**Background**

People want a small cordless fan for the desk and the bedside that doubles as a night light, and they often buy it as a gift for its looks. We need a puppy-shaped rechargeable desk fan with a night light and a remote control. It sells in the middle of the market, so cost weighs heavily against every extra. We are a plastics moulder that also assembles small electronics.

**Goals**

- Three speeds, and a warm night light of less than 1 W that works with or without the fan. Both are controlled from the fan and from the remote.
- At least 5 hours at the lowest speed on one charge.
- The air stream can be set by hand from level to at least 50° upward, with a stop at each end. It stays where it is left and takes no more than 8 N to move.
- The fan stands on an 8° slope at every setting. It also hangs from a hook, and the hanging point takes 10 N.
- The remote has a place on the fan. It stays there when the fan hangs, and comes off with one hand.
- The front guard comes off for cleaning with one screwdriver, and never without a tool.

**Constraints**

- 100,000 a year.
- At any setting, at most 260 mm long, 170 mm wide and 200 mm high. At most 300 g.
- No guard opening wider than 8 mm. A 30 N push on the middle of the front must not reach the blades.
- A 50 N push down on the back must do no damage.
- Charging from any USB-C lead at 5 V, drawing no more than 5 W in all. The plug's grip measures up to 12.35 × 6.5 mm.
- A battery small enough to swallow must lie behind a cover that needs a tool, with a fastener that stays on the product.
- Dry indoor use.
- Our moulds take straight slides, square to the opening direction, but no slanted cores. The final assembly line does no soldering.

## Design

**What the puppy has to carry**

The hard requirements pull against each other. A large fan moves more air, but it hangs in front of the feet. The load cases are 50 N on the back, 30 N on the front guard, 10 N on the hanging point, and the head's own weight on its tilt joint.

**Design decisions**

1. **The head is the fan, 150 mm across.** The width limit would allow 170 mm. That head has about 1.28 times the frontal area and weight, and needs its pivot 10 mm higher to clear the desk. Both cut into a tipping angle that I estimate at only 10° for the 150 mm head. A 120 mm head with the same margins sweeps under 60% of the blade area. At 150 mm, with the pivot 80 mm up, the chin clears the desk by 5 mm when level.

2. **One 18650 cell lies along the body.** It holds 3.7 V × 3.4 Ah = 12.6 Wh in 50 g. Three AA-size NiMH cells hold about 7 Wh in 80 g. Even at the motor's full 2 W and 85% conversion, the 18650 gives 12.6 × 0.85 / 2 = 5.4 h. Its centre lies 61 mm behind the front feet, so it holds the fan down with 0.05 × 9.81 × 0.061 = 0.030 N·m. In the head that moment would be lost. The cell sets the trunk at 38 mm across and 115 mm long.

3. **Four separate legs, cemented in.** They lean 20° at the rear and 30° at the front, so hollow legs cannot be moulded in one with the belly on straight slides. Screws from inside lose because only 7 mm is left on each side of the cell. One tapered, hollow leg serves all four places, and its 45° mitred end keys it in a closed pocket. If the front pair took all 50 N on a slippery desk, each leg would see 25 × sin 30° = 12.5 N across it, or about 8 MPa in ABS.

4. **A friction hinge for the tilt.** Detents would give only fixed steps. A ball joint would let the head roll and twist its wires. Here a hollow lug on the head lies between two cheeks of the belly, with a nylon washer on each side and one M3 screw through all. The head's weight puts an estimated 0.04 N·m on the joint. The screw is set for 0.3 N·m of friction, which is 0.3 / 0.075 = 4 N at the rim, give or take 0.5 N for the weight. The lug meets the ends of its slot in the body at 0° and 60°.

5. **Wires through the hinge.** Six 0.8 mm leads pass through the lug, in a 2.4 mm gap beside the tube round the screw. They stay close to the axis and move little.

6. **Guards in two pieces.** The rear cage has 58 ribs and the front grille 52 bars. The widest gap between bars is 2π × 65 / 52 − 1.1 = 6.75 mm; the ribs leave slightly less. The bars run on into the grille's skirt, so their ends cannot hinge.

7. **A bayonet and one screw.** Several screws round the rim would also hold the grille, but cleaning would take longer. Three unevenly spaced catches let it in one way only. A 10° twist seats it, and one screw from behind the chin locks it.

8. **A seven-blade impeller pressed on the motor.** Its radius is 66.5 mm, which leaves about 2 mm to the guard. Each blade spans 38° of its 51°, so no blade covers the next and a two-part mould makes it. Uncoloured polypropylene lets the night light through.

9. **The light sits behind the blades.** Four warm LEDs stand on a ring board round the motor: 4 × 33 mA × 3.7 V = 0.5 W. The same board carries the remote's receivers, which look out through the grille.

10. **The remote is the nose.** A clip would wear out. Two 4 × 2 mm magnets, with 2.4 mm of plastic between them, hold it with an estimated 0.5 N, and a funnel-shaped rim centres it. A 10 mm pair would hold it with 3.4 N, which is more than the fan's weight of 0.24 × 9.81 = 2.4 N, so a pull would drag the fan along. Its coin cell lies under a sliding cover with a captive M2 screw.

11. **The tail is the hanger.** A TPE loop of 3.8 mm cord has its root trapped between the body shells. At 10 N each strand carries 10 / (2 × 11.3) = 0.44 MPa.

12. **Charging and control on the back.** The USB-C socket stands upright ahead of the tail. One button steps through the speeds, and a long press works the light. Charging a flat cell with fan and light on would draw about 5 V × 1.4 A = 7 W, so the charger is set to hold the whole input to 0.9 A, tolerance included.

**How each family is made**

- **Cage, grille, body shells, remote shells, legs, button and keys:** injection-moulded ABS. At this volume the moulds pay for themselves. Walls are mostly 1.2 to 2.5 mm, with draft along each pull.
- **Slides:** two for the cage's hinge, three for the grille's bayonet slots, one for the belly's pivot holes and one to hollow the leg. All are square to the opening direction.
- **Impeller:** moulded PP, fed at the centre so that all blades fill alike.
- **Tail:** moulded TPE, parted in the plane of the loop.
- **Three circuit boards:** FR4, machine-placed and reflowed.
- **Foam pad:** die-cut, 3 mm thick, squeezed to 2 mm between board and cell.
- **Bought:** 28 mm brushless motor with driver, protected cell with leads, switches, magnets, washers, screws, lock nut and threaded insert.

**Order of assembly**

1. Screw the light board to the cage. Press the impeller onto the motor.
2. Thread the six leads through the lug, screw the motor down, then put the contacts into their plug. The finished plug would not pass.
3. Glue the magnet into the grille. Twist the grille in and lock it. Put the nylon washers on the lug.
4. Fit the button, main board and foam pad to the back shell.
5. Cement the legs into the belly. Lay in the cell, tail and lock nut.
6. Lower the lug between the cheeks and set the pivot screw by torque.
7. Plug in the head and the cell, close the body and drive three screws from below.
8. Build the remote, dock it and test every function.

**Check against the brief**

- **Speeds, light and controls:** met once both controllers are programmed; three motor voltages, and 0.5 W of light.
- **Running time:** met by calculation, above 5.4 h.
- **Tilt:** met; 0 to 60° with two stops, and 3.5 to 4.5 N at the rim. It stays where it is left, as 0.3 N·m of friction holds the weight's 0.04 N·m. This rests on the screw's setting. The fan weighs less than the push, so the other hand must hold the body.
- **8° slope:** to be tested. I estimate about 10° at the worst tilt. The feet are bare ABS, so their grip needs testing too.
- **Hanging, 10 N:** stress is low, 0.44 MPa where TPE breaks at 5 MPa or more; pull-out of the root is to be tested.
- **Remote:** to be tested. The estimated 0.5 N is over four times the remote's estimated weight of 0.11 N, so it should stay on when the fan hangs. Tipped off by one end, the remote takes half that pull. With the head level and the upper end pulled, this puts 0.25 N × 0.104 m = 0.026 N·m on the fan; its weight, about 13 mm behind the front feet, resists with 2.4 N × 0.013 m = 0.031 N·m. A straight pull makes 0.5 N × 0.08 m = 0.04 N·m and would tip the fan. The dock's floor must therefore be thickened until the magnets hold with less than 0.031 / 0.08 = 0.39 N, which can still be over three times the remote's weight. Taking the remote off by one end has to be tried with one hand, standing and hanging.
- **Cleaning:** met, one screw.
- **Size:** met; about 232 mm long, 150 mm wide and 172 mm high, each at its worst tilt.
- **Mass:** met, about 240 g.
- **Guard openings:** met, 6.75 mm at most.
- **30 N on the front:** to be tested. The grille should bend about 2 mm, and the dock stands 3.3 mm from the impeller. A much harder push will touch it.
- **50 N on the back:** legs met, at about 8 MPa where ABS yields at about 40; the shells are to be tested.
- **USB-C:** the plug fits its 12.8 × 7 mm recess. A C-to-C lead gives power only if each CC pin has a 5.1 kΩ resistor to ground; the main board's circuit isn't in the model yet and must include them. The 5 W limit is met by calculation: a USB-C supply may reach 5.5 V, and with the charger's limit 5.5 V × 0.9 A = 4.95 W. This is to be measured with a flat cell, fan and light on; charging then takes longer while they run.
- **Small battery:** met, captive screw.
- **Moulds and line:** met; no slanted cores. The light board's leads are soldered on before final assembly, and all leads plug in at the main board.
- **Cost:** not costed; parts, moulds and assembly time have to be priced before release.

A broken leg cannot be replaced, because it is cemented. Nothing is sealed against water.

design.py (build123d, millimetres) builds the pieces and their assembly, and ends with product, the parts list, where each made piece names the folder of its shop programs. Its other words: bodies: what moves as one, the first standing still; joins: how the copies of a body hold; joints: a tree, each at 0 in the pose drawn; holds_by: the pair that keeps a setting, or hand, or load; loose: taken away before the rest moves; stops: copies that meet at the end of a range; followers: pushed along until they touch; cables: drawn only; order: each copy with the way it comes from, and how far; show: about six seconds of the product at work; yearly: how many are made in a year; spec: the ratings, loads, sizes and flows of such a product; turn: leaves its place by turning. Part 1 of 2:

FILE: design.py
"""Puppy-shaped rechargeable desk fan with a night light, and a remote control as its nose."""
import math

from build123d import *


DRAFT, BOSS_DRAFT = 0.6, 1
PLAY = 0.2
CUT = Mode.SUBTRACT

# Head. z runs forward along the fan's axis from the face of the bars, x to the crown.
TILT = 28
TILT_MIN, TILT_MAX = 0, 60
HEAD_R, BAND_WALL, BAND_FRONT, BAND_BACK, BAND_ROUND = 75, 1.8, 3, -12, 1.2
RIBS, RIB_W, RIB_FRONT, RIB_SIDE, RIB_DEPTH = 58, 1.7, -10.5, 5.2, 3.5
CAGE_BACK, CAGE_ROUND, CAGE_INNER_ROUND = -44, 18, 16
FIN_RIBS, FIN_ROUND = (25, 32), 2
HOOP_R, HOOP_Z, HOOP_W, HOOP_H = 63.5, -36, 1.4, 3
BARS, BAR_DEPTH, BAR_DEPTH_DOCK = 52, 4.5, 3.4
BAR_W = 1.2
MOUTH_R, GRILLE_WALL, GRILLE_PLAY, GRILLE_ROUND = 65, 1.3, 0.4, 0.4
CATCH_GAPS, LOCK_GAP = (0, 16, 42), 29  # the bayonet's catches and its locking screw stand over these gaps of the ribs
CATCH_W, CATCH_DEEP, CATCH_BACK, CATCH_FRONT, LOCK_R = 4.5, 1.7, -6.5, -4.2, 70.7
TWIST, ENTRY_W, RAMP, MARK_W = 10, 14, 1, 0.8
DOCK_RIM, DOCK_WALL, FUNNEL = 2, 1.3, 35
DOCK_FLOOR = 1.2
HUB_R, HUB_Z, HUB_WALL = 33, -29, 1.6
WEB_T, WEB_BACK, WEB_R, WEB_NOTCH, NECK_GAP = 2.4, -35.5, 21, 0.7, 1.3
PIVOT_Z, LUG_R, LUG_W, LUG_WALL, PIVOT_HOLE = -51, 7, 9, 1.5, 3.2
WASHER, WASHER_SEAT = (10, 5.3, 1), 0.5  # nylon washer M5
MOTOR_Z, MOTOR_D, MOTOR_H, MOTOR_BASE = -25, 28, 11.5, 4.5
MOTOR_SCREWS = [(0, -8), (0, 8)]  # M2
SHAFT_D, SHAFT_L, KNURL_D, KNURL_TEETH, SHAFT_BORE, SHAFT_LEAD = 3, 5, 3.2, 12, 2.95, 0.5
BLADES, BLADE_R, BLADE_SPAN, BLADE_RISE, BLADE_CAMBER, BLADE_T = 7, 66.5, 38, 10, 1.5, 0.75
BLADE_ROOT_T, LEADING_ROUND, TRAILING_ROUND = 1.2, 16, 8
SPINNER_R, SPINNER_Z, SPINNER_H, SPINNER_WALL = 16, -7, 14.5, 1.1
LEDS, LED_R = 4, 28
RING_Z, RING_R, RING_BORE, THIN_BOARD = -27.5, 31.5, 22.5, 0.8
RING_SCREWS = [(0, -27), (0, 27)]

# Body. x runs to the tail, z up from the seam.
BODY_Z, BODY_R, RUMP_X, RUMP_R, SEAM_GAP = 80, 19, 61, 14, 0.2
WALL, LIP_W, LIP_H, RIB_T = 2.5, 1.1, 1.2, 1.2
PIVOT_X, CHEEK_T, CHEEK_LEAD, DRIVER_HOLE = -35, 2, 0.8, 7.4
NUT_FLATS, NUT_H, M3_WASHER, WAVE_GAP = 5.5, 4, (7, 3.2, 0.5), 0.7
KEEL_T, KEEL_Z = 1.5, -7.7
LEG_L, LEG_D, FOOT_D, FOOT_ROUND = 85.5, 11, 7, 1.8
STANCE = [(-44, 41.5, 19, 24.5), (40.5, 38.5, 0, 20)]
LEG_SEAT, LEG_WALL, LEG_SOLE, LEG_LAND, LEG_MITRE = 14, 1.7, 3.5, 1.2, 45
SOCKET_WALL, BOND_LINE = 1.4, 0.05
TOWER_X, TOWER_Z, REAR_TOWER_X, REAR_TOWER_Y = -22, 9, 56, 8.5
BODY_SCREWS = [(TOWER_X, 0, TOWER_Z), (REAR_TOWER_X, -REAR_TOWER_Y, LIP_H), (REAR_TOWER_X, REAR_TOWER_Y, LIP_H)]
BODY_PILOT, BOARD_PILOT = 7.2, 4.6  # depths
CELL_D, CELL_L, CELL_X, CELL_Z = 18.6, 69.5, -17.5, 0  # protected 18650 cell, clear of the legs of the USB-C socket
BAY_D, CRADLES = 19, (3, 17, 31, 47.5)
PAD_L, PAD_W, PAD_T, PAD_X = 42, 8, 3, 31
BOARD_X, BOARD_END, BOARD_W, BOARD_Z, BOARD_T, BOARD_CORNER = -31.8, 54, 21, 11.3, 1, (5.5, 4.5)
BOARD_SCREWS = [(-29, -3.6), (-29, 3.6)]
PORT_X, PORT_Z = 50.3, 17.7
PORT, PLUG = (4.7, 9.4, 0.4), (7, 12.8, 2.5)  # room for an upright USB-C socket, 4.3 x 8.94, and its plug, 6.5 x 12.35
CHARGE_LED, CHARGE_HOLE = (33, 7), 1.5
BUTTON_X, BUTTON_D, BUTTON_TOP = 37.5, 8.4, 19.2
COLLAR_Z, BUTTON_FLANGE, BUTTON_LIFT = 15.4, 10, 0.3  # the cap rests on its switch and can lift so far
SWITCH, SWITCH_H, PLUNGER_D, STROKE = (4.2, 2.8, 1.4), 1.9, 1.8, 0.25
CORD_D = 3.8
TAIL = [(0, -2.2), (13, -1), (28, 3.5), (38, 12), (41.5, 22), (36, 29), (25, 24), (15, 11), (8, 3.6), (0, 2.2)]
TAIL_NECK, TAIL_FLANGE = (9.6, 5), (12.4, 7.8, 2.4)

# Remote, in the head's frame.
REMOTE_L, REMOTE_W, REMOTE_H, REMOTE_ROUND, REMOTE_SEAM = 49, 29, 9.5, 3, 2.5
COVER_X, COVER_ARC = -4.5, 32
KEY_X, RING_KEY_D, MIDDLE_KEY_D = 10, 23, 10.5
REMOTE_WALL, REMOTE_BOARD_Z, KEY_Z, KEY_FLANGE, KEY_LAP, KEY_PITCH = 1.2, 3.4, 7, 0.9, 0.8, 8
REBATE_Z, STEM_D, KEY_PIN, KEY_PIN_R = 8.2, 1.6, 1.4, 12.5
FACE_SCREWS, COVER_SCREW = [(-3, -8.2), (-3, 8.2)], (-19.6, 0)
COVER_WELL, COVER_SEAT, INSERT, RETAINER = 4.4, 1.7, (3, 2, 3), (4.2, 2, 0.4)
TONGUE, TONGUE_X, TONGUE_Y = (4, 2.2, 1), -6.8, 10.9
WINDOW_W, WINDOW_H = 3.5, 3  # for the infrared LED
MAGNET_D, MAGNET_H = 4, 2

# Tapping screws: pilot hole, clearance hole, boss, well for the head.
PILOT_17, CLEAR_17, BOSS_17, WELL_17 = 1.4, 1.9, 3.7, 3.6
PILOT_22, CLEAR_22, BOSS_22, WELL_22 = 1.8, 2.4, 4.6, 4.6
WELL_FLOOR = 1.6

# Wires, and the pins of their plugs under the main board: Molex PicoBlade, 1.25 mm pitch.
WIRE_D, WIRE_PITCH, WIRE_LANE, PIN_PITCH, HEADER_H = 0.8, 3.6, 4.3, 1.25, 4.2
HEAD_PINS = [(-26.5 + k * PIN_PITCH, 8.6) for k in range(6)]
CELL_PINS = [(-23.5 + k * PIN_PITCH, -7.7) for k in range(3)]
LANES = [(k - 2.5) * WIRE_D for k in range(6)]
RING_PADS = [(26.5, (k - 1.5) * WIRE_PITCH) for k in range(4)]


def sin(angle):
    return math.sin(math.radians(angle))


def cos(angle):
    return math.cos(math.radians(angle))


def tan(angle):
    return math.tan(math.radians(angle))


SLOPE = tan(DRAFT)
BAND_LEAN = (BAND_FRONT - BAND_BACK) * SLOPE
BAND_BORE = HEAD_R - BAND_WALL - BAND_LEAN
RIB_R = HEAD_R - 0.3
RIB_INSIDE = [(RIB_R - RIB_SIDE, RIB_FRONT), (RIB_R - RIB_SIDE - 1, CAGE_BACK + RIB_DEPTH, CAGE_INNER_ROUND), (HUB_R - 0.5, CAGE_BACK + RIB_DEPTH)]
SKIRT_R = BAND_BORE - GRILLE_PLAY
GRILLE_R = SKIRT_R + BAND_LEAN
BLADE_ENDS = (SPINNER_R - 4, BLADE_R + 1)
CHEEK_Y = LUG_W / 2 - WASHER_SEAT + WASHER[2]
NUT_Y = CHEEK_Y + CHEEK_T - PLAY
LEG_TOP = LEG_D / 2 - LEG_SEAT * tan(BOSS_DRAFT)
SOLE = math.degrees(math.atan(math.hypot(*map(tan, STANCE[0][2:]))))  # the front legs' lean: they stand on their soles, the rear ones on their toes
LOCK = [(LOCK_R * cos(LOCK_GAP * 360 / RIBS), LOCK_R * sin(LOCK_GAP * 360 / RIBS))]
BUTTON_Z = COLLAR_Z - BUTTON_LIFT
KEY_SPOTS = [(KEY_X + KEY_PITCH * cos(a), KEY_PITCH * sin(a)) for a in range(0, 360, 90)]
KEY_ROCK = math.degrees(STROKE / KEY_PITCH)
AHEAD, CROWN = Vector(-cos(TILT), 0, sin(TILT)), Vector(sin(TILT), 0, cos(TILT))
PIVOT = Vector(PIVOT_X, 0, BODY_Z)
HEAD = Location(PIVOT - AHEAD * PIVOT_Z, (0, TILT - 90, 0))
BODY = Pos(0, 0, BODY_Z)


def leg_place(x, y, rake, splay, side):
    way = Vector(tan(rake), -side * tan(splay), 1).normalized()
    lean, toe = way.get_angle(Vector(0, 0, 1)), FOOT_D / 2 - FOOT_ROUND
    z = FOOT_ROUND - toe * sin(lean) - (FOOT_ROUND - toe * sin(SOLE)) * cos(lean) / cos(SOLE)
    return Location(Plane((x, side * y, z), x_dir=Vector(0, 0, 1) - way * way.Z, z_dir=way))


LEGS = [leg_place(*pair, side) for pair in STANCE for side in (-1, 1)]
SOCKETS = [Plane(BODY.inverse() * leg).offset(LEG_L) for leg in LEGS]


def outline(plane, *points):
    """A closed sketch through (u, v) or (u, v, corner radius)."""
    with BuildSketch(plane) as sketch:
        Polygon(*[p[:2] for p in points], align=None)
        for u, v, radius in (p for p in points if len(p) == 3):
            fillet(sketch.vertices().sort_by_distance((u, v))[0], radius)
    return sketch.sketch


def both_sides(*points):
    return [*points, *[(-u, *rest) for u, *rest in points[::-1]]]


def posts(d, start, end, spots=((0, 0),), mode=Mode.ADD, draft=BOSS_DRAFT):
    """Drafted round posts or holes along z: d across at start, wider toward end."""
    high = abs(end - start)
    with Locations([(x, y, (start + end) / 2) for x, y in spots]):
        Cone(d / 2, d / 2 + high * tan(draft), high, rotation=(0 if end > start else 180, 0, 0), mode=mode)


def pin_holes(d, floor, mouth, spots):
    """Cored holes, d across at the mouth."""
    posts(d - 2 * abs(mouth - floor) * SLOPE, floor, mouth, spots, CUT, DRAFT)


def pill(grow, z):
    """The remote's outline at height z."""
    with BuildSketch(Plane.XY.offset(z)) as sketch:
        SlotOverall(REMOTE_L + 2 * grow, REMOTE_W + 2 * grow)
    return sketch.sketch


def plan(inset):
    """The body's outline in the seam: a ball at the neck, a rounded rump."""
    r, end, corner = BODY_R - inset, RUMP_X - inset, RUMP_R - inset
    with BuildSketch() as sketch:
        add(outline(Plane.XY, (PIVOT_X, -r), (end, -r, corner), (end, r, corner), (PIVOT_X, r)))
        with Locations((PIVOT_X, 0)):
            Circle(r)
    return sketch.sketch


def trunk(inset):
    with BuildPart() as part:
        with BuildSketch():
            add(plan(inset))
            split(bisect_by=Plane.XZ)
        revolve(axis=Axis.X)
    return part.part


def half_shell(side, tilt):
    """One half of the body's wall. Its neck slot ends where the lug stops at that tilt."""
    across = Vector(sin(tilt), 0, cos(tilt)) * side
    with BuildPart() as slot:
        with BuildSketch(), Locations((PIVOT_X - BODY_R, 0)):
            Rectangle(2 * BODY_R, LUG_W + 1.4)
        extrude(amount=BODY_R + 1, both=True, taper=DRAFT)
        split(bisect_by=Plane(across * (LUG_R + BODY_R * SLOPE) + (PIVOT_X, 0, 0), z_dir=across), keep=Keep.BOTTOM)
    with BuildPart() as part:
        add(trunk(0))
        add(trunk(WALL), mode=CUT)
        if side > 0:
            split(bisect_by=Plane.XY.offset(SEAM_GAP))
            extrude(plan(WALL - LIP_W - 0.1), LIP_H, mode=CUT)
        else:
            split(bisect_by=Plane.XY, keep=Keep.BOTTOM)
            extrude(plan(WALL - LIP_W) - plan(WALL), LIP_H)
        add(slot, mode=CUT)
        with BuildSketch(Plane.YZ.offset(RUMP_X)):
            SlotOverall(*TAIL_NECK, rotation=90)
        extrude(amount=-WALL - 1, mode=CUT)
        with Locations((PIVOT_X, BODY_R, 0)):
            Cylinder(DRIVER_HOLE / 2, 4 * WALL, rotation=(90, 0, 0), mode=CUT)
    return part.part


def cage_rib(fin):
    heel = RIB_R - (RIB_FRONT - CAGE_BACK) * SLOPE
    with BuildPart() as part:
        with BuildSketch(Plane.XZ):
            add(outline(Plane.XY, *RIB_INSIDE, (HUB_R - 0.5, CAGE_BACK), (heel, CAGE_BACK, CAGE_ROUND), (RIB_R, RIB_FRONT)))
            if fin:
                back, front = CAGE_BACK + RIB_DEPTH, CAGE_BACK + CAGE_ROUND
                add(outline(Plane.XY, (heel + CAGE_ROUND * SLOPE, front), (heel - 12, back), (heel + RIB_DEPTH * SLOPE, back, FIN_ROUND)))
        extrude(amount=RIB_W, both=True)
        flank = [(RIB_W / 2 - abs(z - BAND_BACK) * SLOPE, z) for z in (0, BAND_BACK, CAGE_BACK - 1)]
        extrude(outline(Plane.YZ, *both_sides(*flank)), HEAD_R, mode=Mode.INTERSECT)
    return part.part


def hub_webs():
    """The lug's four walls run on across both faces of the hub. In front they seat the motor, behind they clear the body."""
    x, y = LUG_R - LUG_WALL + WEB_T / 2, LUG_W / 2 - LUG_WALL + WEB_T / 2
    flank = [(WEB_T / 2 - abs(z - HUB_Z) * SLOPE, z) for z in (MOTOR_Z, HUB_Z, WEB_BACK)]
    with BuildPart() as web:
        extrude(outline(Plane.YZ, *both_sides(*flank)), HUB_R, both=True)
    with BuildPart() as part:
        with Locations([place for side in (-1, 1) for place in (Pos(0, side * y), Pos(side * x, 0) * Rot(Z=90))]):
            add(web)
        revolve(outline(Plane.XZ, (0, MOTOR_Z), (MOTOR_D / 2, MOTOR_Z), (WEB_R, HUB_Z - 1), (HUB_R - 1, HUB_Z - 1), (HUB_R - 1, WEB_BACK), (0, WEB_BACK)), mode=Mode.INTERSECT)
        add(Location((0, 0, PIVOT_Z), (0, 90 - TILT_MAX, 0)) * Pos(-PIVOT_X) * trunk(-NECK_GAP), mode=CUT)
        with Locations((0, 0, MOTOR_Z - WEB_NOTCH)):
            Box(2 * LUG_R, LUG_W - 2 * LUG_WALL - 1, HUB_R, align=(Align.MIN, Align.CENTER, Align.MIN), mode=CUT)  # the motor clamps the light's wires in this notch
    return part.part


def mark(twist):
    """A nick in the rim at the chin. The grille goes in with its nick at the cage's."""
    with Locations(Rot(Z=LOCK_GAP * 360 / RIBS + twist) * Pos(BAND_BORE, 0, BAND_FRONT)):
        Box(6, MARK_W, MARK_W, mode=CUT)


def make_cage():
    floor, rim = HUB_Z - HUB_WALL, CAGE_BACK + RIB_DEPTH
    rib, fin = cage_rib(False), cage_rib(True)
    with BuildPart() as part:
        # Hub, open to the rear round the body's ball
        revolve(outline(Plane.XZ, (0, HUB_Z), (HUB_R, HUB_Z, 2), (HUB_R + 0.3, rim), (HUB_R + 0.2, CAGE_BACK),
                        (HUB_R + 0.4 - HUB_WALL, CAGE_BACK), (HUB_R - HUB_WALL, floor, 0.6), (0, floor)))
        add(hub_webs())
        posts(WELL_22 + 2 * HUB_WALL, MOTOR_Z, HUB_Z, MOTOR_SCREWS)
        posts(WELL_22, MOTOR_Z - HUB_WALL, floor, MOTOR_SCREWS, CUT)
        pin_holes(CLEAR_22, floor, MOTOR_Z, MOTOR_SCREWS)
        posts(BOSS_17, RING_Z, HUB_Z, RING_SCREWS)
        posts(BOSS_17, RING_Z - 6, floor, RING_SCREWS)
        pin_holes(PILOT_17, RING_Z - 5, RING_Z, RING_SCREWS)
        # Hollow pivot lug: the wires run through it, over the tube round the screw
        with BuildSketch(Plane.XY.offset(PIVOT_Z)):
            Rectangle(2 * LUG_R, LUG_W)
        extrude(amount=floor - PIVOT_Z, taper=-DRAFT)
        with BuildSketch(Plane.XY.offset(PIVOT_Z)):
            Rectangle(2 * (LUG_R - LUG_WALL), LUG_W - 2 * LUG_WALL)
        extrude(amount=MOTOR_Z - PIVOT_Z, taper=-DRAFT, mode=CUT)
        with BuildPart():
            with BuildSketch(Plane.XY.offset(PIVOT_Z)), GridLocations(0, LUG_W - LUG_WALL, 1, 2):
                Rectangle(3 * LUG_R, LUG_WALL)
            extrude(amount=-LUG_R - 1, taper=DRAFT)
            with Locations((0, 0, PIVOT_Z)):
                Cylinder(LUG_R, 2 * LUG_W, rotation=(90, 0, 0), mode=Mode.INTERSECT)
        with Locations(Location((0, 0, PIVOT_Z), (90, 0, 0))):
            Cylinder(PIVOT_HOLE / 2 + LUG_WALL, LUG_W - LUG_WALL)
            Cylinder(PIVOT_HOLE / 2, 2 * LUG_W, mode=CUT)
        for side in (-1, 1):  # each friction washer lies in a recess, on a spigot
            with BuildSketch(Plane((0, side * (LUG_W / 2 - WASHER_SEAT), PIVOT_Z), z_dir=(0, side, 0))):
                Circle(WASHER[0] / 2 + PLAY)
                Circle(WASHER[1] / 2, mode=CUT)
            extrude(amount=WASHER[2], mode=CUT)
        # Band, hoop and ribs
        revolve(outline(Plane.XZ, (HEAD_R - BAND_WALL, BAND_FRONT), (HEAD_R, BAND_FRONT, BAND_ROUND), (HEAD_R - BAND_LEAN, BAND_BACK), (BAND_BORE, BAND_BACK)))
        with BuildSketch(Plane.XZ), Locations((HOOP_R, HOOP_Z)):
            Rectangle(HOOP_W, HOOP_H)
        revolve()
        add([Rot(Z=(k + 0.5) * 360 / RIBS) * (fin if k in FIN_RIBS else rib) for k in range(RIBS)])
        # The bayonet's catches, and the tab for its screw
        with Locations([Rot(Z=k * 360 / RIBS) * Pos(BAND_BORE - CATCH_DEEP, 0, CATCH_BACK) for k in CATCH_GAPS]):
            Box(CATCH_DEEP + 1, CATCH_W, CATCH_FRONT - CATCH_BACK, align=(Align.MIN, Align.CENTER, Align.MIN))
        with BuildSketch(Plane.XY.offset(BAND_BACK).rotated((0, 0, LOCK_GAP * 360 / RIBS))), Locations((LOCK_R, 0)):
            Circle(BOSS_22 / 2)
            Rectangle(HEAD_R - LOCK_R - 1, math.tau * LOCK_R / RIBS, align=(Align.MIN, Align.CENTER))
        extrude(amount=RIB_FRONT - BAND_BACK)
        pin_holes(CLEAR_22, BAND_BACK, RIB_FRONT, LOCK)
        mark(TWIST)
    return part.part


def bayonet_slot(gap):
    """A catch comes in at the wide entry, and a clockwise twist draws it up the ramp to the stop."""
    angle, top, stop = gap * 360 / RIBS, CATCH_FRONT + PLAY, CATCH_W / 2 + 2 * PLAY
    square, entry = 90 * round(angle / 90), -SKIRT_R * sin(TWIST)
    with BuildPart() as part:
        with BuildSketch(Plane.YZ.rotated((0, 0, square))), Locations(((SKIRT_R - GRILLE_WALL / 2) * sin(angle - square), 0)):
            Polygon((entry - ENTRY_W / 2, BAND_BACK), (entry + ENTRY_W / 2, BAND_BACK), (entry + ENTRY_W / 2, CATCH_BACK - RAMP), (-stop, CATCH_BACK),
                    (stop, CATCH_BACK), (stop, top), (entry - ENTRY_W / 2, top), align=None)
        extrude(amount=2 * HEAD_R)
    return part.part


def make_grille():
    inside, dock = GRILLE_R - GRILLE_WALL, 2 * PLAY + DOCK_WALL
    face = [(MOUTH_R, PLAY), (GRILLE_R - 1, BAND_FRONT), (GRILLE_R, BAND_FRONT, GRILLE_ROUND), (SKIRT_R, RIB_FRONT)]
    with BuildPart() as bar:  # it runs on under the bevel into the skirt, which keeps its end from hinging
        extrude(outline(Plane.XZ, (REMOTE_W / 2, 0), (MOUTH_R, 0), (GRILLE_R - 1, BAND_FRONT - 0.7), (GRILLE_R - 1, CATCH_FRONT + 0.5),
                        (MOUTH_R, -BAR_DEPTH), (REMOTE_W / 2, -BAR_DEPTH_DOCK)), BAR_W, both=True)
        extrude(outline(Plane.YZ, *both_sides(*[(BAR_W / 2 + z * SLOPE, z) for z in (BAND_FRONT, BAND_BACK)])), HEAD_R, mode=Mode.INTERSECT)
    with BuildPart() as part:
        # Bevelled ring. Its skirt stands on the ribs, and holds the bayonet's slots and the boss for its screw
        posts(BOSS_22, RIB_FRONT, BAND_FRONT - GRILLE_WALL + PLAY, LOCK)
        revolve(outline(Plane.XZ, *face, (MOUTH_R, RIB_FRONT)), mode=Mode.INTERSECT)
        revolve(outline(Plane.XZ, *face, (inside, RIB_FRONT), (inside - BAND_LEAN, BAND_FRONT - GRILLE_WALL, GRILLE_ROUND), (MOUTH_R, PLAY - GRILLE_WALL)))
        add([bayonet_slot(gap) for gap in CATCH_GAPS], mode=CUT)
        mark(0)
        with PolarLocations(0, BARS):
            add(bar)
        pin_holes(PILOT_22, 0, RIB_FRONT, LOCK)
        # Dock: a funnel centres the remote, and the magnet sits behind the floor
        extrude(pill(dock, 0), -BAR_DEPTH_DOCK - 0.4, taper=DRAFT)
        extrude(pill(dock, 0), DOCK_RIM, taper=3)
        extrude(pill(-DOCK_RIM / 2 * tan(FUNNEL), 0), DOCK_RIM, taper=-FUNNEL, mode=CUT)
        extrude(pill(dock - DOCK_WALL, -DOCK_FLOOR), -BAR_DEPTH, taper=-DRAFT, mode=CUT)
        posts(MAGNET_D + 2.2, -DOCK_FLOOR - MAGNET_H, -DOCK_FLOOR)
        posts(MAGNET_D + PLAY, -DOCK_FLOOR, -BAR_DEPTH, mode=CUT)
    return part.part

def blade_line(x, lift=0):
    """Trailing edge, crest and leading edge of a blade's back, x from the axis."""
    half, top = x * tan(BLADE_SPAN / 2 + 2), lift + BLADE_RISE + 0.7 - SPINNER_H
    return [(-half, top), (0, top - BLADE_RISE / 2 - BLADE_CAMBER), (half, top - BLADE_RISE)]

def make_impeller():
    with BuildPart() as blade:
        for x, thick in zip(BLADE_ENDS, (BLADE_ROOT_T, BLADE_T)):
            with BuildSketch(Plane.YZ.offset(x)):
                with BuildLine():
                    back, front = Spline(blade_line(x)), Spline(blade_line(x, thick))
                    Line(back @ 0, front @ 0)
                    Line(back @ 1, front @ 1)
                make_face()
        loft(ruled=True)
        with BuildSketch() as petal:
            Circle(BLADE_R)
            Polygon((0, 0), *[(HEAD_R, side * HEAD_R * tan(BLADE_SPAN / 2)) for side in (-1, 1)], align=None, mode=Mode.INTERSECT)
            fillet(petal.vertices().group_by(Axis.Y)[-1], LEADING_ROUND)
            fillet(petal.vertices().group_by(Axis.Y)[0], TRAILING_ROUND)
        extrude(amount=-SPINNER_H, mode=Mode.INTERSECT)
    with BuildPart() as part:
        posts(2 * SPINNER_R, 0, -SPINNER_H)
        fillet(part.edges().sort_by(Axis.Z)[-1], 1.8)
        with PolarLocations(0, BLADES):
            add(blade)
        posts(2 * (SPINNER_R - SPINNER_WALL), -SPINNER_WALL, -SPINNER_H, mode=CUT)
        # The boss is pressed over the shaft's knurl until it seats on the rotor
        posts(2 * SHAFT_D, MOTOR_Z + MOTOR_H - SPINNER_Z, -SPINNER_WALL)
        with BuildSketch(Plane.XY.offset(-SPINNER_WALL)):
            Circle(SHAFT_BORE / 2)
        extrude(amount=-SPINNER_H, mode=CUT)
        chamfer(part.edges(Select.LAST).sort_by(Axis.Z)[0], SHAFT_LEAD)
    return part.part


def mitre(end):
    """The slanted face of a leg's upper end, which keys the leg and keeps it clear of the cell."""
    return Plane(end.from_local_coords((LEG_TOP - LEG_LAND, 0)), z_dir=end.z_dir * sin(LEG_MITRE) - end.x_dir * cos(LEG_MITRE))


def socket(end, grow):
    """The closed pocket that a leg is cemented into, or grown, the pocket's wall."""
    heel = end.from_local_coords((-LEG_D / 2, 0, (LEG_LAND - LEG_TOP - LEG_D / 2) / tan(LEG_MITRE)))
    outward = Vector(end.x_dir.X, end.x_dir.Y).normalized()
    with BuildPart() as part:
        with BuildSketch(end.offset(grow)), Locations((-LEG_D / 2, 0)):
            SlotOverall(LEG_D + 2 * (LEG_TOP + grow), 2 * (LEG_TOP + grow))
        extrude(amount=-2 * LEG_SEAT, taper=-BOSS_DRAFT)
        split(bisect_by=mitre(end).offset(grow), keep=Keep.BOTTOM)
        split(bisect_by=Plane(heel, z_dir=outward - (0, 0, tan(BOSS_DRAFT))).offset(-grow))  # the mouth is square on its inner side, for a mould without slanted cores
    return part.part


def cross_ribs(places, width, top):
    with BuildSketch(Plane.XY.offset(top)) as sketch, Locations([(x, 0) for x in places]):
        Rectangle(RIB_T, width)
    extrude(sketch.sketch, -top - BODY_R, taper=-DRAFT)


def make_belly():
    horn = [(BOARD_W / 2 + RIB_T, BOARD_Z), (BODY_R - 2 * WALL, -1), (BODY_R, -1), (BODY_R, -BODY_R)]
    flats, nut_back = NUT_FLATS / 2 + 0.05, NUT_Y + NUT_H + PLAY
    with BuildPart() as part:
        # Cradle of the cell; its horns carry the board's edges
        cross_ribs(CRADLES, 2 * BODY_R, BOARD_Z)
        extrude(outline(Plane.YZ, *both_sides(*horn)), RUMP_X, mode=Mode.INTERSECT)
        with BuildSketch(Plane.YZ), Locations((0, CELL_Z + (BAY_D - CELL_D) / 2)):
            Circle(BAY_D / 2)
            Polygon((-BAY_D / 2, 0), (BAY_D / 2, 0), (BAY_D / 2 + PLAY, BODY_R), (-BAY_D / 2 - PLAY, BODY_R), align=None)
        extrude(amount=RUMP_X, mode=CUT)
        add([socket(end, SOCKET_WALL) for end in SOCKETS])
        for x, y, z in BODY_SCREWS:
            posts(WELL_22 + 2 * RIB_T, z, -BODY_R, [(x, y)])
        cross_ribs([RUMP_X - WALL - TAIL_FLANGE[2] - (RIB_T + PLAY) / 2], 2 * REAR_TOWER_Y - BOSS_22 - 1, TAIL_NECK[0] / 2)  # backs the tail's root
        # Keel from the lug's stop to the front screw
        with BuildSketch(Plane.XY.offset(KEEL_Z)), Locations((TOWER_X - BODY_R, 0)):
            Rectangle(2 * BODY_R, KEEL_T)
        extrude(amount=-BODY_R, taper=-DRAFT)
        # Cheeks of the pivot, with a lead-in. The screw draws the free one against its washer
        with BuildPart() as cheeks:
            with BuildSketch(Plane.XY.offset(LUG_R)), Locations((PIVOT_X, 0)), GridLocations(0, 2 * CHEEK_Y + CHEEK_T, 1, 2):
                Rectangle(2 * LUG_R, CHEEK_T - 2 * (LUG_R + 1) * SLOPE)
            extrude(amount=-LUG_R - BODY_R, taper=-DRAFT)
            fillet(cheeks.edges().filter_by(Axis.Y).group_by(Axis.Z)[-1], 5)
            extrude(outline(Plane.YZ, *both_sides((CHEEK_Y, WASHER[0] / 2 - PLAY), (CHEEK_Y + CHEEK_LEAD, LUG_R))), RUMP_X, both=True, mode=CUT)
        # The other is stiffened by a box, in which the nut drops onto a vee
        with BuildSketch(Plane.XY.offset(flats)), Locations((PIVOT_X, -nut_back - RIB_T)):
            Rectangle(NUT_FLATS + 2 * CHEEK_T, NUT_H + CHEEK_T, align=(Align.CENTER, Align.MIN))
        extrude(amount=-LUG_R - BODY_R, taper=-DRAFT)
        with BuildSketch(Plane.XZ.offset(NUT_Y)), Locations((PIVOT_X, 0)):
            RegularPolygon(flats, 6, major_radius=False, rotation=90)
            Rectangle(2 * flats, LUG_R, align=(Align.CENTER, Align.MIN))
        extrude(amount=NUT_H + PLAY, mode=CUT)
        with BuildSketch(Plane.XY.offset(-flats * tan(30))), Locations((PIVOT_X, -nut_back)):
            Rectangle(2 * flats, NUT_H - RIB_T, align=(Align.CENTER, Align.MIN))
        extrude(amount=-BODY_R, taper=DRAFT, mode=CUT)
        add(trunk(WALL - 0.7), mode=Mode.INTERSECT)
        add(half_shell(-1, TILT_MIN))
        with Locations((PIVOT_X, 0, 0)):
            Cylinder(PIVOT_HOLE / 2, 2 * (nut_back + CHEEK_T), rotation=(90, 0, 0), mode=CUT)
        add([socket(end, BOND_LINE) for end in SOCKETS], mode=CUT)
        for x, y, z in BODY_SCREWS:
            posts(WELL_22, z - WELL_FLOOR, -BODY_R, [(x, y)], CUT)
            pin_holes(CLEAR_22, z - WALL, z, [(x, y)])
    return part.part


def make_back():
    board_top = BOARD_Z + BOARD_T
    with BuildPart() as part:
        for x, y, z in BODY_SCREWS:
            posts(BOSS_22, z, BODY_R, [(x, y)])
        posts(BOSS_17, board_top, BODY_R, BOARD_SCREWS)
        with BuildSketch(Plane.XY.offset(board_top)), Locations([(x, 0) for x in CRADLES]), GridLocations(0, BOARD_W, 1, 2):
            Rectangle(RIB_T, 3)
        extrude(amount=3, taper=-DRAFT)
        posts(BUTTON_FLANGE + 1.6, COLLAR_Z, BODY_R, [(BUTTON_X, 0)])
        add(trunk(WALL / 2), mode=Mode.INTERSECT)
        add(half_shell(1, TILT_MAX))
        # The charging plug stands upright on a landing, ahead of the tail
        for size, end in ((PORT, board_top), (PLUG, BODY_R + 1)):
            with BuildSketch(Plane.XY.offset(PORT_Z)), Locations((PORT_X, 0)):
                RectangleRounded(*size)
            extrude(amount=end - PORT_Z, taper=-DRAFT, mode=CUT)
        for x, y, z in BODY_SCREWS:
            pin_holes(PILOT_22, z + BODY_PILOT, z, [(x, y)])
        pin_holes(PILOT_17, board_top + BOARD_PILOT, board_top, BOARD_SCREWS)
        posts(BUTTON_D + 2 * PLAY, COLLAR_Z, BODY_R, [(BUTTON_X, 0)], CUT)
        pin_holes(CHARGE_HOLE, BODY_R, board_top, [CHARGE_LED])
    return part.part


def make_leg():
    tip = FOOT_D / 2
    with BuildPart() as part:
        revolve(outline(Plane.XZ, (0, -tip), (tip - 0.1, -tip), (LEG_D / 2, LEG_L - LEG_SEAT), (LEG_TOP, LEG_L),
                        (LEG_TOP - LEG_WALL, LEG_L), (tip - LEG_WALL, LEG_SOLE, 1), (0, LEG_SOLE)))
        split(bisect_by=Plane.XY.rotated((0, SOLE, 0)))
        fillet(part.faces().sort_by(Axis.Z)[0].edges(), FOOT_ROUND)
        split(bisect_by=mitre(Plane.XY.offset(LEG_L)), keep=Keep.BOTTOM)
    return part.part


def make_tail():
    with BuildPart() as part:
        with BuildLine(Plane.XZ):
            Spline(TAIL, tangents=[(1, 0), (-1, 0)])
        with BuildSketch(Plane.YZ), Locations((0, TAIL[0][1])):
            Circle(CORD_D / 2)
        sweep()
        with BuildSketch(Plane.YZ.offset(0.5)):
            SlotOverall(*TAIL_NECK, rotation=90)
        extrude(amount=-WALL - 0.5)
        with BuildSketch(Plane.YZ.offset(-WALL)):
            SlotOverall(*TAIL_FLANGE[:2], rotation=90)
        extrude(amount=-TAIL_FLANGE[2])
    return part.part


def make_button():
    top = BUTTON_TOP - BUTTON_Z
    with BuildPart() as part:
        posts(BUTTON_D, top, 0)
        fillet(part.edges().sort_by(Axis.Z)[-1], 0.5)
        posts(BUTTON_D - 3, top - 0.3, top, mode=CUT)
        posts(BUTTON_FLANGE, 0, -KEY_FLANGE)
        posts(BUTTON_D - 2.4, top - 1.6, -KEY_FLANGE, mode=CUT)
        posts(STEM_D, BOARD_Z + BOARD_T + SWITCH_H - BUTTON_Z, top - 1.6)
    return part.part


def make_ring(d, bore, high):
    with BuildPart() as part:
        with BuildSketch():
            Circle(d / 2)
            Circle(bore / 2, mode=CUT)
        extrude(amount=high)
    return part.part


def make_pad():
    with BuildPart() as part:
        with BuildSketch():
            RectangleRounded(PAD_L, PAD_W, 1)
        extrude(amount=PAD_T)
    return part.part


def make_main_board():
    half = [(BOARD_X, BOARD_W / 2, 1), (BOARD_END - BOARD_CORNER[0], BOARD_W / 2), (BOARD_END, BOARD_W / 2 - BOARD_CORNER[1])]
    with BuildPart() as part:
        with BuildSketch():
            add(outline(Plane.XY, *half, *[(x, -y, *r) for x, y, *r in half[::-1]]))
            with Locations(BOARD_SCREWS):
                Circle(CLEAR_17 / 2, mode=CUT)
            with Locations((TOWER_X, 0)):
                Circle(BOSS_22 / 2 + 2 * PLAY, mode=CUT)
        extrude(amount=BOARD_T)
    return part.part


def make_light_board():
    with BuildPart() as part:
        with BuildSketch():
            Circle(RING_R)
            Circle(RING_BORE, mode=CUT)
            with Locations(RING_SCREWS):
                Circle(CLEAR_17 / 2, mode=CUT)
        extrude(amount=THIN_BOARD)
    return part.part


def make_remote_board():
    with BuildPart() as part:
        with BuildSketch():
            add(pill(-REMOTE_WALL - 0.5, 0))
            with Locations(FACE_SCREWS):
                Circle(CLEAR_17 / 2, mode=CUT)
            with Locations(COVER_SCREW):
                Circle(CLEAR_22 / 2, mode=CUT)
        extrude(amount=THIN_BOARD)
    return part.part


def make_remote_base():
    lip = -REMOTE_WALL - PLAY
    with BuildPart() as part:
        extrude(pill(0, 0), REMOTE_SEAM)
        fillet(part.edges().group_by(Axis.Z)[0], 2)
        extrude(pill(lip, REMOTE_SEAM), REMOTE_BOARD_Z - REMOTE_SEAM)
        extrude(pill(lip - 1, REMOTE_WALL), REMOTE_H, mode=CUT)
        posts(MAGNET_D + 3, REMOTE_BOARD_Z, REMOTE_WALL)
        posts(MAGNET_D + PLAY, REMOTE_WALL, REMOTE_H, mode=CUT)
        posts(STEM_D, REMOTE_BOARD_Z, REMOTE_WALL, [(KEY_X, 0)])
        posts(WELL_17 + 2, REMOTE_BOARD_Z, REMOTE_WALL, FACE_SCREWS)
        posts(WELL_17, REMOTE_BOARD_Z - WELL_FLOOR, 0, FACE_SCREWS, CUT)
        pin_holes(CLEAR_17, 0, REMOTE_BOARD_Z, FACE_SCREWS)
        # The cover's screw is captive in a retaining washer, which is shut in under the board
        posts(COVER_WELL + 2, REMOTE_BOARD_Z, REMOTE_WALL, [COVER_SCREW])
        posts(COVER_WELL, COVER_SEAT, 0, [COVER_SCREW], CUT)
        posts(COVER_WELL, REMOTE_BOARD_Z - RETAINER[2] - 0.1, REMOTE_BOARD_Z, [COVER_SCREW], CUT)
        pin_holes(CLEAR_22, 0, REMOTE_BOARD_Z, [COVER_SCREW])
    return part.part


def remote_lid(boss, hole, screws):
    """Face and cell cover before the curved seam parts them."""
    board_top, ceiling = REMOTE_BOARD_Z + THIN_BOARD, REMOTE_H - REMOTE_WALL
    with BuildPart() as part:
        extrude(pill(0, REMOTE_SEAM), REMOTE_H - REMOTE_SEAM, taper=DRAFT)
        fillet(part.edges().group_by(Axis.Z)[-1], REMOTE_ROUND)
        extrude(pill(-REMOTE_WALL, REMOTE_SEAM), ceiling - REMOTE_SEAM, taper=DRAFT, mode=CUT)
        fillet(part.edges(Select.LAST).group_by(Axis.Z)[-1], REMOTE_WALL)
        posts(boss, board_top, ceiling, screws)
        pin_holes(hole, ceiling, board_top, screws)
    return part.part


def make_remote_face():
    with BuildPart() as part:
        add(remote_lid(BOSS_17, PILOT_17, FACE_SCREWS))
        posts(2 * COVER_ARC, 0, REMOTE_H + 1, [(COVER_X - COVER_ARC, 0)], CUT)
        posts(RING_KEY_D + 2 * PLAY, KEY_Z, REMOTE_H + 1, [(KEY_X, 0)], CUT)
        posts(KEY_PIN, KEY_Z, REMOTE_H - 1, [(KEY_X - KEY_PIN_R, 0)])  # keeps the ring key from turning
        with Locations((REMOTE_L / 2, 0, REMOTE_SEAM)):
            Box(4, WINDOW_W, 2 * WINDOW_H, mode=CUT)
    return part.part


def make_remote_cover():
    under = REMOTE_H - REMOTE_WALL - 0.1
    with BuildPart() as part:
        add(remote_lid(INSERT[0] + 2.2, INSERT[0], [COVER_SCREW]))
        with Locations((TONGUE_X, 0, under)), GridLocations(0, 2 * TONGUE_Y, 1, 2):
            Box(*TONGUE, align=(Align.CENTER, Align.CENTER, Align.MIN))
        posts(2 * (COVER_ARC - PLAY), REMOTE_H + 1, 0, [(COVER_X - COVER_ARC, 0)], Mode.INTERSECT)
        # Two tongues slide under the face
        with Locations((TONGUE_X, 0, under)), GridLocations(0, 2 * TONGUE_Y, 1, 2):
            Box(*TONGUE, align=(Align.CENTER, Align.CENTER, Align.MAX))
    return part.part


def key(d, stems):
    with BuildPart() as part:
        posts(d, REMOTE_H + 0.1, KEY_Z)
        fillet(part.edges().sort_by(Axis.Z)[-1], 0.3)
        posts(d + 2 * KEY_LAP, KEY_Z + KEY_FLANGE, KEY_Z)
        posts(STEM_D, REMOTE_BOARD_Z + THIN_BOARD + SWITCH_H, KEY_Z, stems)
    return part.part


def make_ring_key():
    with BuildPart() as part:
        add(key(RING_KEY_D, [(x - KEY_X, y) for x, y in KEY_SPOTS]))
        posts(MIDDLE_KEY_D + 2 * PLAY, KEY_Z, REMOTE_H + 1, mode=CUT)
        posts(MIDDLE_KEY_D + 2 * (KEY_LAP + PLAY), REBATE_Z, KEY_Z, mode=CUT)
        posts(KEY_PIN + 2 * PLAY, KEY_Z, REMOTE_H, [(-KEY_PIN_R, 0)], CUT)
    return part.part


def make_middle_key():
    return key(MIDDLE_KEY_D, [(0, 0)])


def make_stator():
    with BuildPart() as part:
        with BuildSketch():
            Circle(MOTOR_D / 2)
            Circle(SHAFT_D / 2 + 0.02, mode=CUT)
            with Locations(MOTOR_SCREWS):
                Circle(1, mode=CUT)
        extrude(amount=MOTOR_BASE)
    return part.part


def make_rotor():
    low = MOTOR_BASE + 0.1
    with BuildPart() as part:
        revolve(outline(Plane.XZ, (0, 0.5), (SHAFT_D / 2, 0.5), (SHAFT_D / 2, low), (3, low), (3, low + 0.5), (MOTOR_D / 2, low + 0.5), (MOTOR_D / 2, MOTOR_H, 1), (0, MOTOR_H)))
        radii = [KNURL_D / 2, SHAFT_D - KNURL_D / 2] * KNURL_TEETH
        extrude(outline(Plane.XY.offset(MOTOR_H), *[(r * cos(180 * k / KNURL_TEETH), r * sin(180 * k / KNURL_TEETH)) for k, r in enumerate(radii)]), SHAFT_L - 2 * SHAFT_LEAD)
        posts(SHAFT_BORE - SHAFT_LEAD, MOTOR_H + SHAFT_L, MOTOR_H + SHAFT_L - 2 * SHAFT_LEAD, draft=9)  # pilot
    return part.part


def make_switch():
    with BuildPart() as part:
        Box(*SWITCH, align=(Align.CENTER, Align.CENTER, Align.MIN))
        with Locations((0, 0, SWITCH_H)):
            Hole(PLUNGER_D / 2 + 0.03, 1 + STROKE)
    return part.part


def make_round(d, high):
    with BuildPart() as part:
        Cylinder(d / 2, high, align=(Align.CENTER, Align.CENTER, Align.MIN))
    return part.part


def make_screw(d, length, head_d, head_h, point):
    with BuildPart() as part:
        revolve(outline(Plane.XZ, (0, -length), (d / 2 - point / 2, -length), (d / 2, point - length), (d / 2, 0), (head_d / 2, 0), (head_d / 2, head_h, head_h / 2), (0, head_h)))
    return part.part


def make_nut():
    with BuildPart() as part:
        with BuildSketch():
            RegularPolygon(NUT_FLATS / 2, 6, major_radius=False)
        extrude(amount=2.4)
        add(make_round(5.2, NUT_H))
        Hole(1.5)
    return part.part


def head(x, y, z):
    return (HEAD * Pos(x, y, z)).position


def body(x, y, z):
    return Vector(x, y, BODY_Z + z)


def copies(name, *numbers):
    return [f"{name}-{k}" for k in numbers]


def lead(colour, way, pin):
    """A lead that ends in its plug under the main board."""
    return {"d": WIRE_D, "finish": f"{colour} plastic", "through": [*way, ["frame", body(*pin, BOARD_Z - HEADER_H), [0, 0, 1]]]}


def under_motor(lane):
    return [["head", head(x, lane, MOTOR_Z - WEB_NOTCH / 2), -CROWN] for x in (MOTOR_D / 2, LUG_R - LUG_WALL)]


def through_neck(lane):
    return [*[["head", head(WIRE_LANE, lane, z), -AHEAD] for z in (HUB_Z - 2, PIVOT_Z - 1)], ["frame", body(PIVOT_X + LUG_R + 1.5, 4.5, 1.5 + lane), [0.5, 1, 0]]]


if __name__ == "__main__":
    leg, switch = make_leg(), make_switch()
    friction_washer, m3_washer = make_ring(*WASHER), make_ring(*M3_WASHER)
    plunger, magnet = Pos(Z=SWITCH_H - 1) * make_round(PLUNGER_D, 1), make_round(MAGNET_D, MAGNET_H)
    small_screw, remote_screw = (make_screw(1.7, length, 3.2, 1.4, 1.4) for length in (5, 6))
    body_screw, motor_screw = make_screw(2.2, 8, 4.2, 1.8, 1.8), make_screw(2, 5, 4, 1.6, 0.25)
    pivot = Location(PIVOT, (-90, 0, 0))
    switches = [BODY * Pos(BUTTON_X, 0, BOARD_Z + BOARD_T)] + [HEAD * Pos(x, y, REMOTE_BOARD_Z + THIN_BOARD) for x, y in [(KEY_X, 0), *KEY_SPOTS]]

    assembly = Compound(children=[
        BODY * make_belly(),  # Belly shell
        BODY * make_back(),  # Back shell
        *[place * leg for place in LEGS[:2]],  # Front leg
        *[place * leg for place in LEGS[2:]],  # Rear leg
        BODY * Pos(RUMP_X, 0, 0) * make_tail(),  # Tail loop
        BODY * Pos(BUTTON_X, 0, BUTTON_Z) * make_button(),  # Button
        BODY * Pos(Z=BOARD_Z) * make_main_board(),  # Main board
        BODY * Pos(PAD_X, 0, BOARD_Z - PAD_T) * make_pad(),  # Foam pad
        BODY * Location((CELL_X, 0, CELL_Z), (0, 90, 0)) * make_round(CELL_D, CELL_L),  # Cell
        *[BODY * Location((x, y, z - WELL_FLOOR), (180, 0, 0)) * body_screw for x, y, z in BODY_SCREWS],  # Body screw
        *[BODY * Location((x, y, BOARD_Z), (180, 0, 0)) * small_screw for x, y in BOARD_SCREWS],  # Small screw
        *[pivot * Pos(Z=z) * friction_washer for z in (-CHEEK_Y, CHEEK_Y - WASHER[2])],  # Friction washer
        pivot * Pos(Z=CHEEK_Y + CHEEK_T) * m3_washer,  # Plain washer
        pivot * Pos(Z=CHEEK_Y + CHEEK_T + M3_WASHER[2]) * m3_washer,  # Wave washer
        pivot * Pos(Z=CHEEK_Y + CHEEK_T + M3_WASHER[2] + WAVE_GAP) * make_screw(3, 20, 5.6, 2.4, 0.35),  # Pivot screw
        pivot * Location((0, 0, -NUT_Y), (180, 0, 90)) * make_nut(),  # Lock nut
        HEAD * make_cage(),  # Rear cage
        HEAD * make_grille(),  # Front grille
        HEAD * Location((*LOCK[0], BAND_BACK), (180, 0, 0)) * body_screw,  # Body screw
        HEAD * Pos(Z=MOTOR_Z) * make_stator(),  # Motor
        HEAD * Pos(Z=MOTOR_Z) * make_rotor(),  # Motor rotor
        *[HEAD * Location((x, y, MOTOR_Z - HUB_WALL), (180, 0, 0)) * motor_screw for x, y in MOTOR_SCREWS],  # Motor screw
        HEAD * Pos(Z=SPINNER_Z) * make_impeller(),  # Impeller
        HEAD * Pos(Z=RING_Z) * make_light_board(),  # Light board
        *[HEAD * Pos(x, y, RING_Z + THIN_BOARD) * small_screw for x, y in RING_SCREWS],  # Small screw
        *[HEAD * Pos(Z=z) * magnet for z in (-DOCK_FLOOR - MAGNET_H, REMOTE_WALL)],  # Magnet
        HEAD * make_remote_base(),  # Remote base
        HEAD * make_remote_face(),  # Remote face
        HEAD * make_remote_cover(),  # Remote cover
        HEAD * Pos(Z=REMOTE_BOARD_Z) * make_remote_board(),  # Remote board
        HEAD * Pos(KEY_X, 0) * make_ring_key(),  # Ring key
        HEAD * Pos(KEY_X, 0) * make_middle_key(),  # Middle key
        *[HEAD * Location((x, y, REMOTE_BOARD_Z - WELL_FLOOR), (180, 0, 0)) * remote_screw for x, y in FACE_SCREWS],  # Remote screw
        HEAD * Location((*COVER_SCREW, COVER_SEAT), (180, 0, 0)) * make_screw(2, 6, 4, 1.6, 0.25),  # Cover screw
        HEAD * Pos(*COVER_SCREW, REMOTE_BOARD_Z - RETAINER[2] - 0.1) * make_ring(*RETAINER),  # Retaining washer
        HEAD * Location((*COVER_SCREW, REMOTE_BOARD_Z + THIN_BOARD), (180, 0, 0)) * make_ring(*INSERT[:2], -INSERT[2]),  # Insert
        *[place * Rot(Z=90) * switch for place in switches],  # Switch
        *[place * plunger for place in switches],  # Switch plunger
    ])

WHITE = "#dcdcd6 plastic"
MOTOR = "brushless fan motor, 28 mm, 6 V 2 W, 2200 rpm anticlockwise, with built-in driver, knurled shaft and two leads"
TACT = "tactile switch 4.2 x 2.8 x 1.9, 2 N, 0.25 mm travel"
LEG_COPIES = copies("Front leg", 1, 2) + copies("Rear leg", 1, 2)
product = {
    "name": "Puppy desk fan with night light",
    "yearly": 100000,
    "pieces": {
        **{name: {"folder": name.lower().replace(" ", "_"), "material": "ABS", "finish": WHITE} for name in
           ("Belly shell", "Back shell", "Button", "Rear cage", "Front grille", "Remote base", "Remote face", "Remote cover", "Middle key")},
        **{name: {"folder": "leg", "material": "ABS", "finish": WHITE} for name in ("Front leg", "Rear leg")},
        "Ring key": {"folder": "ring_key", "material": "ABS", "finish": "#3a3833 plastic"},
        "Impeller": {"folder": "impeller", "material": "PP", "finish": "clear"},
        "Tail loop": {"folder": "tail_loop", "material": "TPE", "finish": WHITE},
        "Foam pad": {"folder": "foam_pad", "material": "foam", "finish": "black foam"},
        "Main board": {"folder": "main_board", "material": "FR4", "finish": "green plastic"},
        "Light board": {"folder": "light_board", "material": "FR4", "finish": "white plastic"},
        "Remote board": {"folder": "remote_board", "material": "FR4", "finish": "green plastic"},  # its coin cell slides out of its clip
        "Motor": {"bought": MOTOR, "material": "aluminium", "finish": "aluminium", "grams": 10,
                  "threads": [{"male": False, "d": 2, "pitch": 0.4, "from": [x, y, 0], "to": [x, y, MOTOR_BASE]} for x, y in MOTOR_SCREWS]},
        "Motor rotor": {"bought": MOTOR, "material": "steel", "finish": "zinc steel", "grams": 8},
        "Cell": {"bought": "18650 lithium-ion cell 3.7 V 3400 mAh with protection, 68k thermistor and three leads on a PicoBlade plug", "finish": "blue plastic", "grams": 50},
        "Switch": {"bought": TACT, "finish": "stainless steel", "grams": 0.05},
        "Switch plunger": {"bought": TACT, "finish": "black plastic", "grams": 0.01},
        "Magnet": {"bought": "neodymium disc magnet N35, 4 x 2", "finish": "chrome", "grams": 0.19},
        "Friction washer": {"bought": "NYLON M5"},
        "Plain washer": {"bought": "ISO7089 M3"},
        "Wave washer": {"bought": "DIN137 M3"},
        "Pivot screw": {"bought": "ISO7045 M3x20"},
        "Lock nut": {"bought": "ISO10511 M3"},
        "Motor screw": {"bought": "ISO7045 M2x5"},
        "Body screw": {"bought": "TAPPING 2.2x8"},
        "Small screw": {"bought": "TAPPING 1.7x5"},
        "Remote screw": {"bought": "TAPPING 1.7x6"},
        "Cover screw": {"bought": "ISO7045 M2x6"},
        "Insert": {"bought": "INSERT M2x3"},
        "Retaining washer": {"bought": "nylon retaining washer for M2 screws, 4.2 x 0.4", "material": "PA6", "finish": "white plastic", "grams": 0.01,
                             "threads": [{"male": False, "d": 2, "pitch": 0.4, "from": [0, 0, 0], "to": [0, 0, RETAINER[2]]}]},
    },
    "bodies": {
        "frame": ["Belly shell-1"],
        "head": ["Rear cage-1", "Front grille-1", "Motor-1", "Light board-1", "Magnet-1", "Body screw-4", *copies("Friction washer", 1, 2), *copies("Motor screw", 1, 2), *copies("Small screw", 3, 4)],
        "fan": ["Motor rotor-1", "Impeller-1"],
        "button": ["Button-1", "Switch plunger-1"],  # the cap only rests on the plunger, and lifts without it
        "remote": ["Remote base-1", "Remote face-1", "Remote cover-1", "Remote board-1", "Magnet-2", "Cover screw-1", "Retaining washer-1", "Insert-1",
                   *copies("Remote screw", 1, 2), *copies("Switch", 2, 3, 4, 5, 6)],
        "middle key": ["Middle key-1", "Switch plunger-2"],  # the key only rests on the plunger, and can lift 0.3 into the ring key
        "ring key": ["Ring key-1"],
        **{f"plunger {k}": [f"Switch plunger-{k}"] for k in range(3, 7)},
    },
    "joins": [
        *[[leg, "Belly shell-1", "glue"] for leg in LEG_COPIES],
        ["Impeller-1", "Motor rotor-1", "press"],
        *[[screw, "Motor-1", "glue"] for screw in copies("Motor screw", 1, 2)],  # a drop of threadlocker
        ["Insert-1", "Remote cover-1", "press"],  # set in hot
        ["Magnet-1", "Front grille-1", "glue"],
        ["Magnet-2", "Remote base-1", "glue"],
        ["Foam pad-1", "Main board-1", "glue"],  # self-adhesive
        ["Switch-1", "Main board-1", "solder"],
        *[[f"Switch-{k}", "Remote board-1", "solder"] for k in range(2, 7)],
    ],
    "joints": [
        {"name": "tilt", "type": "hinge", "on": "frame", "moves": "head", "at": PIVOT, "axis": [0, 1, 0], "range": [TILT_MIN - TILT, TILT_MAX - TILT], "holds_by": ["Friction washer-2", "Belly shell-1"]},
        {"name": "fan", "type": "hinge", "on": "head", "moves": "fan", "at": head(0, 0, MOTOR_Z), "axis": AHEAD},
        {"name": "button", "type": "slide", "on": "frame", "moves": "button", "at": body(BUTTON_X, 0, BUTTON_Z), "axis": [0, 0, -1], "range": [-BUTTON_LIFT, STROKE]},
        {"name": "undock", "type": "slide", "on": "head", "moves": "remote", "at": head(0, 0, 0), "axis": AHEAD, "range": [0, 30], "loose": True},  # the two magnets hold it
        {"name": "middle key", "type": "slide", "on": "remote", "moves": "middle key", "at": head(KEY_X, 0, KEY_Z), "axis": -AHEAD, "range": [0, STROKE]},
        # The ring key has no ball: it rocks on its four plungers until one bottoms, and can lift 0.4 off them
        {"name": "ring key", "type": "ball", "on": "remote", "moves": "ring key", "at": head(KEY_X, 0, KEY_Z), "axis": AHEAD, "range": {"tilt": [-KEY_ROCK, KEY_ROCK], "lean": [-KEY_ROCK, KEY_ROCK], "turn": [-1, 1]}},
        *[{"name": f"plunger {k}", "type": "slide", "on": "remote", "moves": f"plunger {k}", "at": head(x, y, KEY_Z), "axis": -AHEAD, "range": [0, STROKE]} for k, (x, y) in enumerate(KEY_SPOTS, 3)],
    ],
    "followers": [{"joint": f"plunger {k}", "between": [f"Switch plunger-{k}", "Ring key-1"], "toward": -1} for k in range(3, 7)],
    "stops": [
        {"joint": "tilt", "at": TILT_MIN - TILT, "between": ["Rear cage-1", "Belly shell-1"]},
        {"joint": "tilt", "at": TILT_MAX - TILT, "between": ["Rear cage-1", "Back shell-1"]},
        {"joint": "button", "at": -BUTTON_LIFT, "between": ["Button-1", "Back shell-1"]},
        {"joint": "button", "at": STROKE, "between": ["Switch plunger-1", "Switch-1"]},
    ],
    "cables": [
        *[lead(colour, [["head", head(WIRE_LANE, lane, MOTOR_Z), -AHEAD], *through_neck(lane)], pin) for colour, lane, pin in zip(("red", "black"), LANES[:2], HEAD_PINS[1:3])],
        *[lead(colour, [["head", head(x, y, RING_Z + THIN_BOARD), AHEAD], ["head", head(x - 3, y, MOTOR_Z + 1), -CROWN], *under_motor(lane), *through_neck(lane)], pin)
          for colour, lane, (x, y), pin in zip(("orange", "white", "yellow", "grey"), LANES[2:], RING_PADS, HEAD_PINS[:1] + HEAD_PINS[3:])],
        *[lead(colour, [["frame", body(CELL_X, -7, CELL_Z + z), [-1, 0, 0]]], pin) for colour, z, pin in zip(("yellow", "black", "red"), (-1, 0.5, 2), CELL_PINS)],
    ],
    "order": [  # the switches are reflowed with the boards' other parts; the head's leads pass the lug before their contacts go into the plug
        {"group": "head", "steps": [
            {"put": ["Rear cage-1"]},
            {"put": ["Light board-1"], "from": AHEAD, "travel": 40},
            {"put": copies("Small screw", 3, 4), "from": AHEAD, "travel": 40},
            {"group": "fan", "steps": [{"put": ["Motor-1", "Motor rotor-1"]}, {"put": ["Impeller-1"], "from": AHEAD, "travel": 30}]},
            {"put": ["@fan"], "from": AHEAD, "travel": 40},
            {"put": copies("Motor screw", 1, 2), "from": -AHEAD, "travel": 40},
            {"group": "grille", "steps": [{"put": ["Front grille-1"]}, {"put": ["Magnet-1"], "from": -AHEAD, "travel": 20}]},
            {"put": ["@grille"], "turn": {"at": head(0, 0, 0), "axis": AHEAD, "angle": TWIST}, "from": AHEAD, "travel": 25},
            {"put": ["Body screw-4"], "from": -AHEAD, "travel": 40},
            *[{"put": [f"Friction washer-{k}"], "from": [0, side, 0], "travel": 40} for k, side in ((1, -1), (2, 1))]]},
